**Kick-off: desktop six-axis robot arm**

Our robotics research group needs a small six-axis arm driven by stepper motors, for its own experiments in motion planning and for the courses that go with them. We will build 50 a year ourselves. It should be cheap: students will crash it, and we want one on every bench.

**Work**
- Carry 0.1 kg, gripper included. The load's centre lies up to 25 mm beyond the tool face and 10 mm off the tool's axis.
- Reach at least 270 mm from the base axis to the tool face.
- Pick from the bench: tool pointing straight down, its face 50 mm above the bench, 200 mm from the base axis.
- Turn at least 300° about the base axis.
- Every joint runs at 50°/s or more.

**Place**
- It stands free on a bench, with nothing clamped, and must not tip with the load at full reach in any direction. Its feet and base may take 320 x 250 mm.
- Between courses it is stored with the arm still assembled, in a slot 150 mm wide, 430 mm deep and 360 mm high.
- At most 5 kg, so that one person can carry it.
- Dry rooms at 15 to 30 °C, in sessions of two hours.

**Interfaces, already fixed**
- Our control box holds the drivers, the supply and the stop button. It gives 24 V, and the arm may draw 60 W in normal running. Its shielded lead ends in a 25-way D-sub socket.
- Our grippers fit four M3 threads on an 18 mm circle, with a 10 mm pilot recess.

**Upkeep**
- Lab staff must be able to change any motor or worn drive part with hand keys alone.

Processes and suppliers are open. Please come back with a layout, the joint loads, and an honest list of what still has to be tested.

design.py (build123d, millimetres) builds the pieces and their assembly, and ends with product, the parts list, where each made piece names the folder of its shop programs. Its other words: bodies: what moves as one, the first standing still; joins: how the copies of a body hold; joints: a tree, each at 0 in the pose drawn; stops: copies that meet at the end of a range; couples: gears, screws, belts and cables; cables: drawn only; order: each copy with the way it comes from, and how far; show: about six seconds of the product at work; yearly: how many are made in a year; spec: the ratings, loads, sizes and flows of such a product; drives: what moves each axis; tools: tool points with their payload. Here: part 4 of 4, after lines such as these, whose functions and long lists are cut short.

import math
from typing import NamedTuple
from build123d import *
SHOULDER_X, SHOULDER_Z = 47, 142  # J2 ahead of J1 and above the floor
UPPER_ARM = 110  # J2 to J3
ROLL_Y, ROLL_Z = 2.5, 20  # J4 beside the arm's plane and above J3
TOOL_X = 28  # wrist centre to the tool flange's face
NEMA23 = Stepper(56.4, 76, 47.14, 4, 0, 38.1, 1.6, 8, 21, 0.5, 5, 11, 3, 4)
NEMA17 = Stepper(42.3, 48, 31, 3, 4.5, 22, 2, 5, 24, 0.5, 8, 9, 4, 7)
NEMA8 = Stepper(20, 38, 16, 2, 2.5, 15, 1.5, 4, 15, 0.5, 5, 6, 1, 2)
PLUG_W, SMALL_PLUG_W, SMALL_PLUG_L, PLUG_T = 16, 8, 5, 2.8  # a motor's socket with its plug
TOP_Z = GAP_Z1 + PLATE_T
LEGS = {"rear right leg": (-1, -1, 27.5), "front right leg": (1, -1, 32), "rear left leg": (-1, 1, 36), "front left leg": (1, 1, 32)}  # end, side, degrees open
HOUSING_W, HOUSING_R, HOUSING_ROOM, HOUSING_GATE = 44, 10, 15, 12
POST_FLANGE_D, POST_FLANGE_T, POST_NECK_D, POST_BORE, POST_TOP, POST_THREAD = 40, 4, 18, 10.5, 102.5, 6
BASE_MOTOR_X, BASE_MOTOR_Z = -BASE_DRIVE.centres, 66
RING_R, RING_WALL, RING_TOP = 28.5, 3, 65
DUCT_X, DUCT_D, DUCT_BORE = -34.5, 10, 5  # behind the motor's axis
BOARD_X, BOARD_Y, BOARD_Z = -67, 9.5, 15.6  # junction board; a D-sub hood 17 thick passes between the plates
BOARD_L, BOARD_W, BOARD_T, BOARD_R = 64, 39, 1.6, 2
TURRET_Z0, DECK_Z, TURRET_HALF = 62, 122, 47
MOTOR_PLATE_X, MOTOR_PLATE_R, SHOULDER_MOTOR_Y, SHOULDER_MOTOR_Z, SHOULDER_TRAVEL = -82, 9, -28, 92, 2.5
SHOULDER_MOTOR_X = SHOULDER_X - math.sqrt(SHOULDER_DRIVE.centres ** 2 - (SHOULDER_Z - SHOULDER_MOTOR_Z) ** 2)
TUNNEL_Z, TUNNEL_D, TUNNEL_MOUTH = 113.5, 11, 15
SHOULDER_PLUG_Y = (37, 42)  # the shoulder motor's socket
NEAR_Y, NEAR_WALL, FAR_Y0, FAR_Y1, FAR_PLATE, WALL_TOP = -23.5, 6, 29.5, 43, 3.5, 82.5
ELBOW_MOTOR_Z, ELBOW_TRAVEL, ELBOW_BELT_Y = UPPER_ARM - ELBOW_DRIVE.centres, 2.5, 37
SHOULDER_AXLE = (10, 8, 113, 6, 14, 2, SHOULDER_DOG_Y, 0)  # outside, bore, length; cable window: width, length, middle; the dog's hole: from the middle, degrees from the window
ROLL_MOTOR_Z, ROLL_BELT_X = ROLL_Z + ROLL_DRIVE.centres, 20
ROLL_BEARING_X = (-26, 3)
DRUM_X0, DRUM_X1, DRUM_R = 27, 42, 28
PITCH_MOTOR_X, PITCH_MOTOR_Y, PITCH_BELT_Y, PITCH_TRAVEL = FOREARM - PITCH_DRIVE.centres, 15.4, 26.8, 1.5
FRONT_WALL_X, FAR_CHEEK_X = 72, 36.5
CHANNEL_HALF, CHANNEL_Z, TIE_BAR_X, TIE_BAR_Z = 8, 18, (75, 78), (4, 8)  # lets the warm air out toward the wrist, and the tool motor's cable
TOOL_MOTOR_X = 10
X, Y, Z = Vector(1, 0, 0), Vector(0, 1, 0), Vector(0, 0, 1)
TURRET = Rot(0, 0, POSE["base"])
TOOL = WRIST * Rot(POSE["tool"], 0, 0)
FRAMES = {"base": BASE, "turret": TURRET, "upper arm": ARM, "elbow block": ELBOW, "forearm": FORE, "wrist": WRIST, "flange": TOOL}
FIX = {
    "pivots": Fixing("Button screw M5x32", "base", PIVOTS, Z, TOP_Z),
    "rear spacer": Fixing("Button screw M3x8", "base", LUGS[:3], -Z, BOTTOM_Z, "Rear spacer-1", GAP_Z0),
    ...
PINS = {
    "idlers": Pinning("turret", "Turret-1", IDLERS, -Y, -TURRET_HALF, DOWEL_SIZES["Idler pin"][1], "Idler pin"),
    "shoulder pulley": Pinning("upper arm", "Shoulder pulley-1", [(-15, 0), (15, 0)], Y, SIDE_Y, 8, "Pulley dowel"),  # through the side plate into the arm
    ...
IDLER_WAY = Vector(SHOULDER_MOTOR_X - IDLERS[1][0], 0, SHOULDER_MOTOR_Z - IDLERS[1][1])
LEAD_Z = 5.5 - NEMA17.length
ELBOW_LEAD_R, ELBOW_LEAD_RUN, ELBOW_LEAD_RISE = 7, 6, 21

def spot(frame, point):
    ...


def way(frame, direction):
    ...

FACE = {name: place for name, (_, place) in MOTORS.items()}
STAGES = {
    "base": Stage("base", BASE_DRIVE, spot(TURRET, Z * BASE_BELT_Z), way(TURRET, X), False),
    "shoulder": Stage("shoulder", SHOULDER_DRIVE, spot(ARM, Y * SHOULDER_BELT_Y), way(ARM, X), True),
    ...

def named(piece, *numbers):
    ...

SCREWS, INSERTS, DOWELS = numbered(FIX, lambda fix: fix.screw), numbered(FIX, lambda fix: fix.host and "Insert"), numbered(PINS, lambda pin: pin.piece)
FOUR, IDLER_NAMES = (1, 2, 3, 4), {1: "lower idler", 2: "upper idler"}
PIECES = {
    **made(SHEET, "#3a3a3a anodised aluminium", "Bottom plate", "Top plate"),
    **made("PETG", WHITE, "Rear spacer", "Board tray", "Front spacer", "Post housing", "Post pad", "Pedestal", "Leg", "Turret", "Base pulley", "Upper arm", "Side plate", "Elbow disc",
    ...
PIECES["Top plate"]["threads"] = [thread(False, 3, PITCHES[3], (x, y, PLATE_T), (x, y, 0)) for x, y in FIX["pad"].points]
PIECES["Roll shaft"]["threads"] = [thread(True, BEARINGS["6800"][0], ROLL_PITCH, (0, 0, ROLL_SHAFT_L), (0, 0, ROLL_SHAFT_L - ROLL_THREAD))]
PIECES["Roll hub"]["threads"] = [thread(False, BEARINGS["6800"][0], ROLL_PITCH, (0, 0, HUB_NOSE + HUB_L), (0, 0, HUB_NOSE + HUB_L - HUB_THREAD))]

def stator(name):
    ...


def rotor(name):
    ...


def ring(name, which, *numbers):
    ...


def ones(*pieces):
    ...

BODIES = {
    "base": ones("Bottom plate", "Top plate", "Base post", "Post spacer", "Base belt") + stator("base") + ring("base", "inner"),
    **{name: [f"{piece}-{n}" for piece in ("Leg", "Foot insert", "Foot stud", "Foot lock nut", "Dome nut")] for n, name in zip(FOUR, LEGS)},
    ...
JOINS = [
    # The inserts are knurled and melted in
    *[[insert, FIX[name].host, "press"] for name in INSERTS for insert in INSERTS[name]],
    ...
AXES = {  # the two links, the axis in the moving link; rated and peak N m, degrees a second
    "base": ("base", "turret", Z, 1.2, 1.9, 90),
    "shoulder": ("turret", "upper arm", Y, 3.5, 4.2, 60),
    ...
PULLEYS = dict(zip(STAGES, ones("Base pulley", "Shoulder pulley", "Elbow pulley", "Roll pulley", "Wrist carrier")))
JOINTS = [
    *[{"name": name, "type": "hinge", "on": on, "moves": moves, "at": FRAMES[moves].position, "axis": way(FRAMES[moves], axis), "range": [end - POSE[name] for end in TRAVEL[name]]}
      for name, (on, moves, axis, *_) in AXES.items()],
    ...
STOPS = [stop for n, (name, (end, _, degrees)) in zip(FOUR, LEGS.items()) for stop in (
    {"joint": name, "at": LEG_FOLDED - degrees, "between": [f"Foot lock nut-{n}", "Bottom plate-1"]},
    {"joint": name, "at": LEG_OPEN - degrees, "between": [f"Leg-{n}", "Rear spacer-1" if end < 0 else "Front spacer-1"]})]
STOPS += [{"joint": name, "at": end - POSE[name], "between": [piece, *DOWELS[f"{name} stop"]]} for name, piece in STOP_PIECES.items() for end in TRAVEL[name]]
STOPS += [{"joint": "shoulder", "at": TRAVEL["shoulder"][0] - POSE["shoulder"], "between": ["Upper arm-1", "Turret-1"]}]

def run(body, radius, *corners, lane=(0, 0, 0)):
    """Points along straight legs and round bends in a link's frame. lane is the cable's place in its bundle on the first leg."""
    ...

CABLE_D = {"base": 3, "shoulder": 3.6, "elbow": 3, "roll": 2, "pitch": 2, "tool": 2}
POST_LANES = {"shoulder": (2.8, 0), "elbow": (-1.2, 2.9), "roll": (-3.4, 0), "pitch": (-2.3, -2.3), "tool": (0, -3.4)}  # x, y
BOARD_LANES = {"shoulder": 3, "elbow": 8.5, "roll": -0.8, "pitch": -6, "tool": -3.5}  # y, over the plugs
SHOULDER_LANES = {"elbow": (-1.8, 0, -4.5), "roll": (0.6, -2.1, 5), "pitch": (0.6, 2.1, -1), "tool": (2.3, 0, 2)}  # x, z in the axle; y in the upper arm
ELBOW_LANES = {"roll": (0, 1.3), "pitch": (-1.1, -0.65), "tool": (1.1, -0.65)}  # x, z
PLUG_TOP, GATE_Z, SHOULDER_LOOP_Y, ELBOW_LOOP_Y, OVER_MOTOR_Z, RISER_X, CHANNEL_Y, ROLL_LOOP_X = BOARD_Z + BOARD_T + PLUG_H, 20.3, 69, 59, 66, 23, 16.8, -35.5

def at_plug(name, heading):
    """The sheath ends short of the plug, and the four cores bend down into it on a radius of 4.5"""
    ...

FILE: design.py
def up_the_post(name):
    x, y = POST_LANES[name]
    return (at_plug(name, X) + [["base", (BOARD_X + BOARD_L / 2 - 8, BOARD_LANES[name], PLUG_TOP + 4), X]]
            + run("base", 10, (4 - HOUSING_W / 2, 0, GATE_Z), (0, 0, GATE_Z), (0, 0, TOP_Z), lane=(0, y, -x))
            + run("turret", 11, (0, 0, POST_TOP), (0, 0, TUNNEL_Z), (0, 11, TUNNEL_Z), lane=(x, y, 0)))


def through_the_shoulder(name):
    (px, py), (x, z, y), window = POST_LANES[name], SHOULDER_LANES[name], SHOULDER_AXLE[5] - 0.5
    between = Vector(SHOULDER_X / 3, 0, (SHOULDER_Z - TUNNEL_Z) / 3)
    loop = Vector(0, SHOULDER_LOOP_Y, TUNNEL_Z)
    return (up_the_post(name) + run("turret", 12, (0, TURRET_HALF, TUNNEL_Z), loop, loop + between, lane=(px, 0, -py))
            + run("turret", 12, loop + between * 2, loop + between * 3, (SHOULDER_X, SHOULDER_AXLE[2] / 2, SHOULDER_Z), lane=Y * -x + Vector(-between.Z, 0, between.X).normalized() * z)
            + run("upper arm", 9, (0, window + 12, 0), (0, window, 0), (9, window, 0), lane=(x, 0, z))
            + run("upper arm", 9, (RISER_X, y, 13), (RISER_X, y, OVER_MOTOR_Z - 9)))


def through_the_elbow(name):
    (x, z), y, (hole_x, hole_z) = ELBOW_LANES[name], SHOULDER_LANES[name][2], FIX["side plate"].points[1]
    return (through_the_shoulder(name) + run("upper arm", 6.5, (RISER_X, y, hole_z + z - 6.5), (RISER_X, y, hole_z + z), (hole_x + x, y, hole_z + z), (hole_x + x, 20, hole_z + z))
            + run("upper arm", 8, (hole_x, FAR_Y0, hole_z), (hole_x, ELBOW_LOOP_Y, hole_z), (0, ELBOW_LOOP_Y, UPPER_ARM), (0, FAR_Y1 + 7, UPPER_ARM), lane=(x, 0, z))
            + run("elbow block", 7.5, (0, CHANNEL_Y + 9, 0), (0, CHANNEL_Y, 0), (0, CHANNEL_Y, 11), (-8, CHANNEL_Y, 29), lane=(x, 0, z)))


def through_the_roll_shaft(name, hand):
    y = ROLL_Y + hand * 1.1
    return (through_the_elbow(name) + run("elbow block", 7, (-16, 9 + hand, 37.5), (-21, y, 35), (ROLL_LOOP_X, y, 35), (ROLL_LOOP_X, y, ROLL_Z), (ROLL_BEARING_X[0], y, ROLL_Z)))


DUCT = BASE_MOTOR_X + DUCT_X
BASE_PLUG_Z = BASE_MOTOR_Z - LEAD_Z
WRIST_TIE_Y, WRIST_TIE_Z = -5, TIE_BAR_Z[1] + CABLE_D["tool"] / 2  # on top of the forearm's tie bar
WRIST_LOOP_X, WRIST_LOOP_Y, WRIST_LOOP_Z = 84.5, -18, -19  # the loop hangs across the fork, and pays out what the wrist's tail takes at both ends of its range
SHOULDER_LEAD_Y, TOOL_LEAD_X, TOOL_LEAD_Z = sum(SHOULDER_PLUG_Y) / 2, TOOL_MOTOR_X - NEMA8.length, (NEMA8.side + PLUG_T) / 2
PITCH_LEAD_X, PITCH_LEAD_Y = PITCH_MOTOR_X + NEMA8.side / 2 + PLUG_T - 0.3, PITCH_MOTOR_Y - NEMA8.length + SMALL_PLUG_L - 1.5
BEHIND_MOTOR_X, OVER_PITCH_Z = 45.7, 12.5
CABLES = {
    "base": at_plug("base", -X) + run("base", 10, (-112, 4, 22), (DUCT, 0, 22), (DUCT, 0, RING_TOP + 6))
    + run("base", 9, (DUCT, 0, BASE_PLUG_Z - 20), (DUCT, 0, BASE_PLUG_Z), (BASE_MOTOR_X - NEMA17.side / 2 - PLUG_T, 0, BASE_PLUG_Z)),
    "shoulder": up_the_post("shoulder") + run("turret", 10.8, (2.8, 16, TUNNEL_Z), (2.8, 31, TUNNEL_Z), (2.8, SHOULDER_LEAD_Y - 1, SHOULDER_MOTOR_Z),
                                              (SHOULDER_MOTOR_X + NEMA23.side / 2 + PLUG_T, SHOULDER_LEAD_Y, SHOULDER_MOTOR_Z)),
    "elbow": through_the_shoulder("elbow") + run("upper arm", 9, (14, -4.5, OVER_MOTOR_Z), (-10, -2, OVER_MOTOR_Z), (-20.8, 0, ELBOW_MOTOR_Z + ELBOW_LEAD_RISE + 1.5)),
    "roll": through_the_elbow("roll") + run("elbow block", 6, (-11, 18.3, 35), (-13, 18.3, 39), (-25, 18.3, 41), (-25, 18.3, ROLL_MOTOR_Z - PLUG_W / 2)),
    "pitch": through_the_roll_shaft("pitch", -1) + run("forearm", 6, (DRUM_X0, -1.1, 0), (BEHIND_MOTOR_X, -1.1, 0), (BEHIND_MOTOR_X, -1.1, OVER_PITCH_Z),
                                                       (PITCH_LEAD_X, PITCH_LEAD_Y, OVER_PITCH_Z), (PITCH_LEAD_X, PITCH_LEAD_Y, SMALL_PLUG_W / 2)),
    "tool": through_the_roll_shaft("tool", 1) + run("forearm", 6, (DRUM_X0, 1.1, 0), (BEHIND_MOTOR_X, 1.1, 0), (BEHIND_MOTOR_X, 1.1, 14), (PITCH_MOTOR_X + 6, 1.1, 14),
                                                    (FRONT_WALL_X, WRIST_TIE_Y, WRIST_TIE_Z), (TIE_BAR_X[0] + 0.5, WRIST_TIE_Y, WRIST_TIE_Z))
    + run("forearm", 7, (sum(TIE_BAR_X) / 2, WRIST_TIE_Y, WRIST_TIE_Z), (WRIST_LOOP_X, WRIST_TIE_Y, WRIST_TIE_Z), (WRIST_LOOP_X, WRIST_LOOP_Y, WRIST_LOOP_Z),
          (WRIST_LOOP_X, 0, WRIST_LOOP_Z), (WRIST_LOOP_X, 0, 12))
    + run("wrist", 6, (TOOL_LEAD_X - 0.7, 0, TOOL_LEAD_Z), (TOOL_LEAD_X, 0, TOOL_LEAD_Z)),
}


# ---------------------------------------------------------------- order of assembly
def put(copies, body, direction, travel):
    return {"put": [copies] if isinstance(copies, str) else copies, "from": way(FRAMES[body], direction), "travel": travel}


def fasten(name, travel=25, copies=SCREWS):
    fix = FIX[name]
    return {"put": copies[name], "from": way(FRAMES[fix.body] * Rot(0, fix.tilt, 0), fix.out), "travel": travel}


def press_in(name):
    return put(DOWELS[name], PINS[name].body, PINS[name].out, 25)


def group(name, first, *steps):
    """Built aside; a print gets its inserts and dowels first."""
    first = [first] if isinstance(first, str) else first
    inserts = [fasten(key, 25, INSERTS) for key in INSERTS if FIX[key].host == first[0] and key != "jack"]
    return {"group": name, "steps": [{"put": first}, *inserts, *[press_in(key) for key, pin in PINS.items() if pin.host == first[0] and key != "idlers"], *steps]}


def bearing(name, n):
    return ring(name, "inner", n) + ring(name, "outer", n)


def motor_group(name, *steps):
    return group(f"{name} motor", stator(name) + rotor(name)[:1], {"put": rotor(name)[1:], "from": way(FACE[name], Z), "travel": 30}, *steps)


def thread_belt(name):
    """An endless belt is looped on before its large pulley is shut in. Here it goes over the pinion, the motor slides back, and its screws, left loose till now, are tightened"""
    return {"put": [f"{name.title()} belt-1"], "in_place": "threaded"}


ORDER = [
    # the base
    group("rear spacer", "Rear spacer-1"),
    group("front spacer", "Front spacer-1"),
    *[group(name, f"Leg-{n}", *[put(f"{piece}-{n}", "base", -Z, 25) for piece in ("Foot insert", "Foot stud", "Foot lock nut", "Dome nut")]) for n, name in zip(FOUR, LEGS)],
    group("post", "Base post-1", put("Post bush-1", "base", -Z, 10)),
    group("housing", "Post housing-1", put(named("Post sleeve", *FOUR), "base", -Z, 20)),
    group("top plate", "Top plate-1", put("Plate bush-1", "base", -Z, 10)),
    {"put": ["Bottom plate-1"]},
    put("@rear spacer", "base", Z, 30), fasten("rear spacer", 10),
    put("@front spacer", "base", Z, 30), fasten("front spacer", 10),
    put("@housing", "base", Z, 30), put("@post", "base", Z, 20),
    *[put(f"@{name}", "base", Z, 40) for name in LEGS],
    put(named("Pivot sleeve", *FOUR), "base", Z, 25), put(named("Wave washer", *FOUR), "base", Z, 10),
    put("@top plate", "base", Z, 75), fasten("post", 40), put(named("Lock nut M4", 4, 5, 6, 7), "base", -Z, 6),
    put("Post pad-1", "base", Z, 70), fasten("pad"),
    fasten("pivots", 40), put(named("Dome nut", 5, 6, 7, 8), "base", -Z, 6),

    # the turret and both of its motors
    motor_group("shoulder"),
    group("base pulley", "Base pulley-1"),
    group("turret", "Turret-1", put(INSERTS["jack"], "turret", -X, 70),
          put(bearing("base", 1), "turret", -Z, 15), put("Post spacer-1", "turret", Z, 60), put("Base wave washer-1", "turret", Z, 40), put(bearing("base", 2), "turret", Z, 40),
          put("@base pulley", "turret", -Z, 20), fasten("base pulley"),
          put(["Idler roller-1", "Idler sleeve-1"], "turret", Z, 50),
          {"put": ["Idler roller-2", "Idler sleeve-2"], "path": [way(TURRET, IDLER_WAY), way(TURRET, Y * -20)]}, press_in("idlers"),
          {"put": ["Motor nut-1"], "path": [way(TURRET, Y * -2.5), way(TURRET, Z * 20)]},
          put("@shoulder motor", "turret", Y, 100), fasten("shoulder motor", 30), put(named("Lock nut M4", 1, 2, 3), "turret", Y, 75), fasten("shoulder motor, in the belt", 90)),
    put("@turret", "base", Z, 70), put("Post nut-1", "base", Z, 30),
    motor_group("base"),
    group("cradle", "Cradle-1", put("@base motor", "base", Z, 40), fasten("base motor", 30)),
    put("Pedestal-1", "base", Z, 80), put("@cradle", "base", Z, 80), thread_belt("base"), fasten("lugs"),

    # wrist and forearm
    group("wrist", "Wrist carrier-1", put(stator("tool") + ones("Tool motor shaft"), "wrist", -X, 60), fasten("tool motor", 10),
          put("Tool flange-1", "flange", X, 20), put("Flange set screw-1", "flange", Y, 10)),
    motor_group("pitch", put("Pitch motor plate-1", "forearm", Y, 25), fasten("pitch motor")),
    group("fork cheek", "Fork cheek-1", put(bearing("pitch", 2), "forearm", Y, 15)),
    group("forearm", "Forearm-1", put(bearing("pitch", 1), "forearm", -Y, 15), put("@pitch motor", "forearm", Y, 55), fasten("pitch plate"),
          put("Wrist pin-1", "forearm", -Y, 30), put("Pivot spacer-3", "forearm", Y, 55), put("@wrist", "forearm", Y, 55), thread_belt("pitch"),
          put("@fork cheek", "forearm", Y, 20), fasten("fork cheek"), put("Wrist pin-2", "forearm", Y, 30), fasten("wrist pins")),

    # the elbow block
    motor_group("roll"),
    group("roll hub", "Roll pulley-1", put("Roll hub-1", "forearm", X, 25), fasten("roll pulley")),
    group("elbow", "Elbow block-1", put("Elbow axle-1", "elbow block", Y, 100), fasten("elbow axle", 15), put("Elbow pulley-1", "elbow block", Y, 30), fasten("elbow pulley"),
          put("Pivot spacer-1", "elbow block", -Y, 30), put("Pivot spacer-2", "elbow block", Y, 25),
          put("Roll wave washer-1", "elbow block", -X, 15), put(bearing("roll", 1), "elbow block", -X, 15), put("Roll spacer-1", "elbow block", X, 35), put(bearing("roll", 2), "elbow block", X, 15),
          put("@roll motor", "elbow block", -X, 60), put("Roll clamp plate-1", "elbow block", X, 20), fasten("roll motor"),
          put("@roll hub", "elbow block", X, 40), put("Roll shaft-1", "elbow block", -X, 80), put("Small bush-2", "elbow block", -X, 10), thread_belt("roll"),
          put("@forearm", "elbow block", X, 25), fasten("forearm, below"), fasten("forearm, far side")),

    # the upper arm
    motor_group("elbow"),
    group("side plate", "Side plate-1", put("Elbow disc-1", "upper arm", -Y, 10), fasten("disc"), put(bearing("elbow", 1), "upper arm", Y, 15)),
    group("shoulder pulley", "Shoulder pulley-1"),
    group("belt cover", "Belt cover-1", put(bearing("elbow", 2), "upper arm", -Y, 15)),
    group("arm", "Upper arm-1", put("@elbow motor", "upper arm", -Y, 85), fasten("elbow motor"), put("@side plate", "upper arm", -Y, 15), fasten("side plate", 70),
          put("@shoulder pulley", "upper arm", -Y, 20), fasten("shoulder pulley"),
          put("@elbow", "upper arm", Y, 100), thread_belt("elbow"), put("@belt cover", "upper arm", Y, 20), fasten("cover"), put("Small bush-1", "upper arm", Y, 10)),

    # the arm goes between the cheeks; the spacers and bearings go onto its axle, and the braces close the shoulder
    put("@arm", "turret", Z, 80), thread_belt("shoulder"), put("Shoulder axle-1", "turret", -Y, 120), fasten("shoulder axle"),
    put("Shoulder spacer-1", "turret", -Y, 20), put("Shoulder spacer-2", "turret", Y, 20), put(bearing("shoulder", 1), "turret", -Y, 15), put(bearing("shoulder", 2), "turret", Y, 15),
    put("Shoulder bush-1", "turret", Y, 10), fasten("jack", 55),
    put("Near brace-1", "turret", -Y, 20), fasten("near brace"), put("Far brace-1", "turret", Y, 30), fasten("far brace"),

    # the cables are threaded from the motors down and tied; then their contacts go into the plugs, and the tray closes the base
    put("Cable cover-1", "upper arm", X, 10), fasten("cable cover", 12),
    group("board", "Junction board-1", put("Base connector-1", "base", Z, 15), put(named("Motor socket", *range(1, 7)), "base", Z, 15)),
    group("tray", "Board tray-1", put("@board", "base", Z, 25), fasten("board"), fasten("connector"), put(named("Motor plug", *range(1, 7)), "base", Z, 15)),
    put("@tray", "base", -Z, 30), fasten("tray", 12),
]

product = {
    "name": "Desktop six-axis stepper robot arm",
    "yearly": 50,
    "pieces": PIECES,
    "bodies": BODIES,
    "joins": JOINS,
    "joints": JOINTS,
    "stops": STOPS,
    # The idlers are smooth, and roll on the shoulder belt's back
    "couples": [{"follows": f"{name} rotor", "drive": name, "between": [f"{name.title()} pinion-1", PULLEYS[name]], "belt": f"{name.title()} belt-1"} for name in STAGES]
    + [{"follows": name, "drive": "shoulder", "between": [f"Idler roller-{n}", PULLEYS["shoulder"]], "belt": "Shoulder belt-1", "crossed": True} for n, name in IDLER_NAMES.items()],
    "drives": [{"joint": name, "by": [f"{name.title()} motor stator-1", f"{name.title()} motor shaft-1"], "rated": rated, "peak": peak, "speed": speed}
               for name, (*_, rated, peak, speed) in AXES.items()],
    "tools": [{"on": "Tool flange-1", "at": spot(TOOL, X * TOOL_X), "payload_kg": 0.1}],
    # The controller stands in a box of its own and is left out. Its one rail is 24 V, 10 A from a 240 W supply; a 10 A fuse and a
    # contactor lie in that rail ahead of six chopper drivers. The latching stop button drops the contactor, whose resting contacts
    # then short the shoulder and elbow windings: the arm sinks at some 20 and 40 degrees a second instead of falling.
    # A shielded lead ends at the base connector. The currents are rms a phase: at rest / running / top.
    #   pins 9-12   base motor,     driver 1, 0.6 / 1.4 / 1.7 A, socket 1, cable 1 (4 x 0.25 mm2)
    #   pins 5-8    shoulder motor, driver 2, 1.1 / 1.8 / 1.8 A, socket 2, cable 2 (4 x 0.34 mm2)
    #   pins 1-4    elbow motor,    driver 3, 0.75 / 1.3 / 1.45 A, socket 3, cable 3 (4 x 0.25 mm2)
    #   pins 22-25  roll motor,     driver 4, 0.35 / 0.55 / 0.67 A, socket 4, cable 4 (4 x 0.08 mm2)
    #   pins 18-21  pitch motor,    driver 5, 0.3 / 0.35 / 0.45 A, socket 5, cable 5 (4 x 0.08 mm2)
    #   pins 14-17  tool motor,     driver 6, 0.12 / 0.35 / 0.45 A, socket 6, cable 6 (4 x 0.08 mm2)
    #   pin 13      shield and shell
    # The arm runs open loop, with no brake, encoder, sensor or fan; it is homed on its stops after each cut of the power.
    # Every motor has a keyed plug. The crimped contacts are threaded
    # through the bores before they go into their plugs. Ties of coated wire, which untwist by hand, grip the cables in the base, upper arm, elbow block and forearm; they are not drawn
    "cables": [{"d": CABLE_D[name], "cores": 4, "finish": "black rubber", "through": through} for name, through in CABLES.items()],
    "order": ORDER,
    "show": [
        {"move": {"base": -50, "shoulder": 15, "elbow": -20, "roll": -25, "pitch": 45}, "seconds": 1.2},
        {"move": {"shoulder": 40, "elbow": -25, "pitch": 26}, "seconds": 0.8},
        {"move": {"base": 10, "shoulder": -15, "elbow": -35, "roll": 65, "pitch": -40, "tool": 90}, "seconds": 1.3},
        {"move": {"base": 60, "shoulder": 35, "elbow": -15, "roll": -25, "pitch": 21, "tool": -100}, "seconds": 1.4},
        {"move": {name: 0 for name in AXES}, "seconds": 1.3},
    ],
    "spec": {"grams": 3700, "volts": 24, "watts": 60},
}
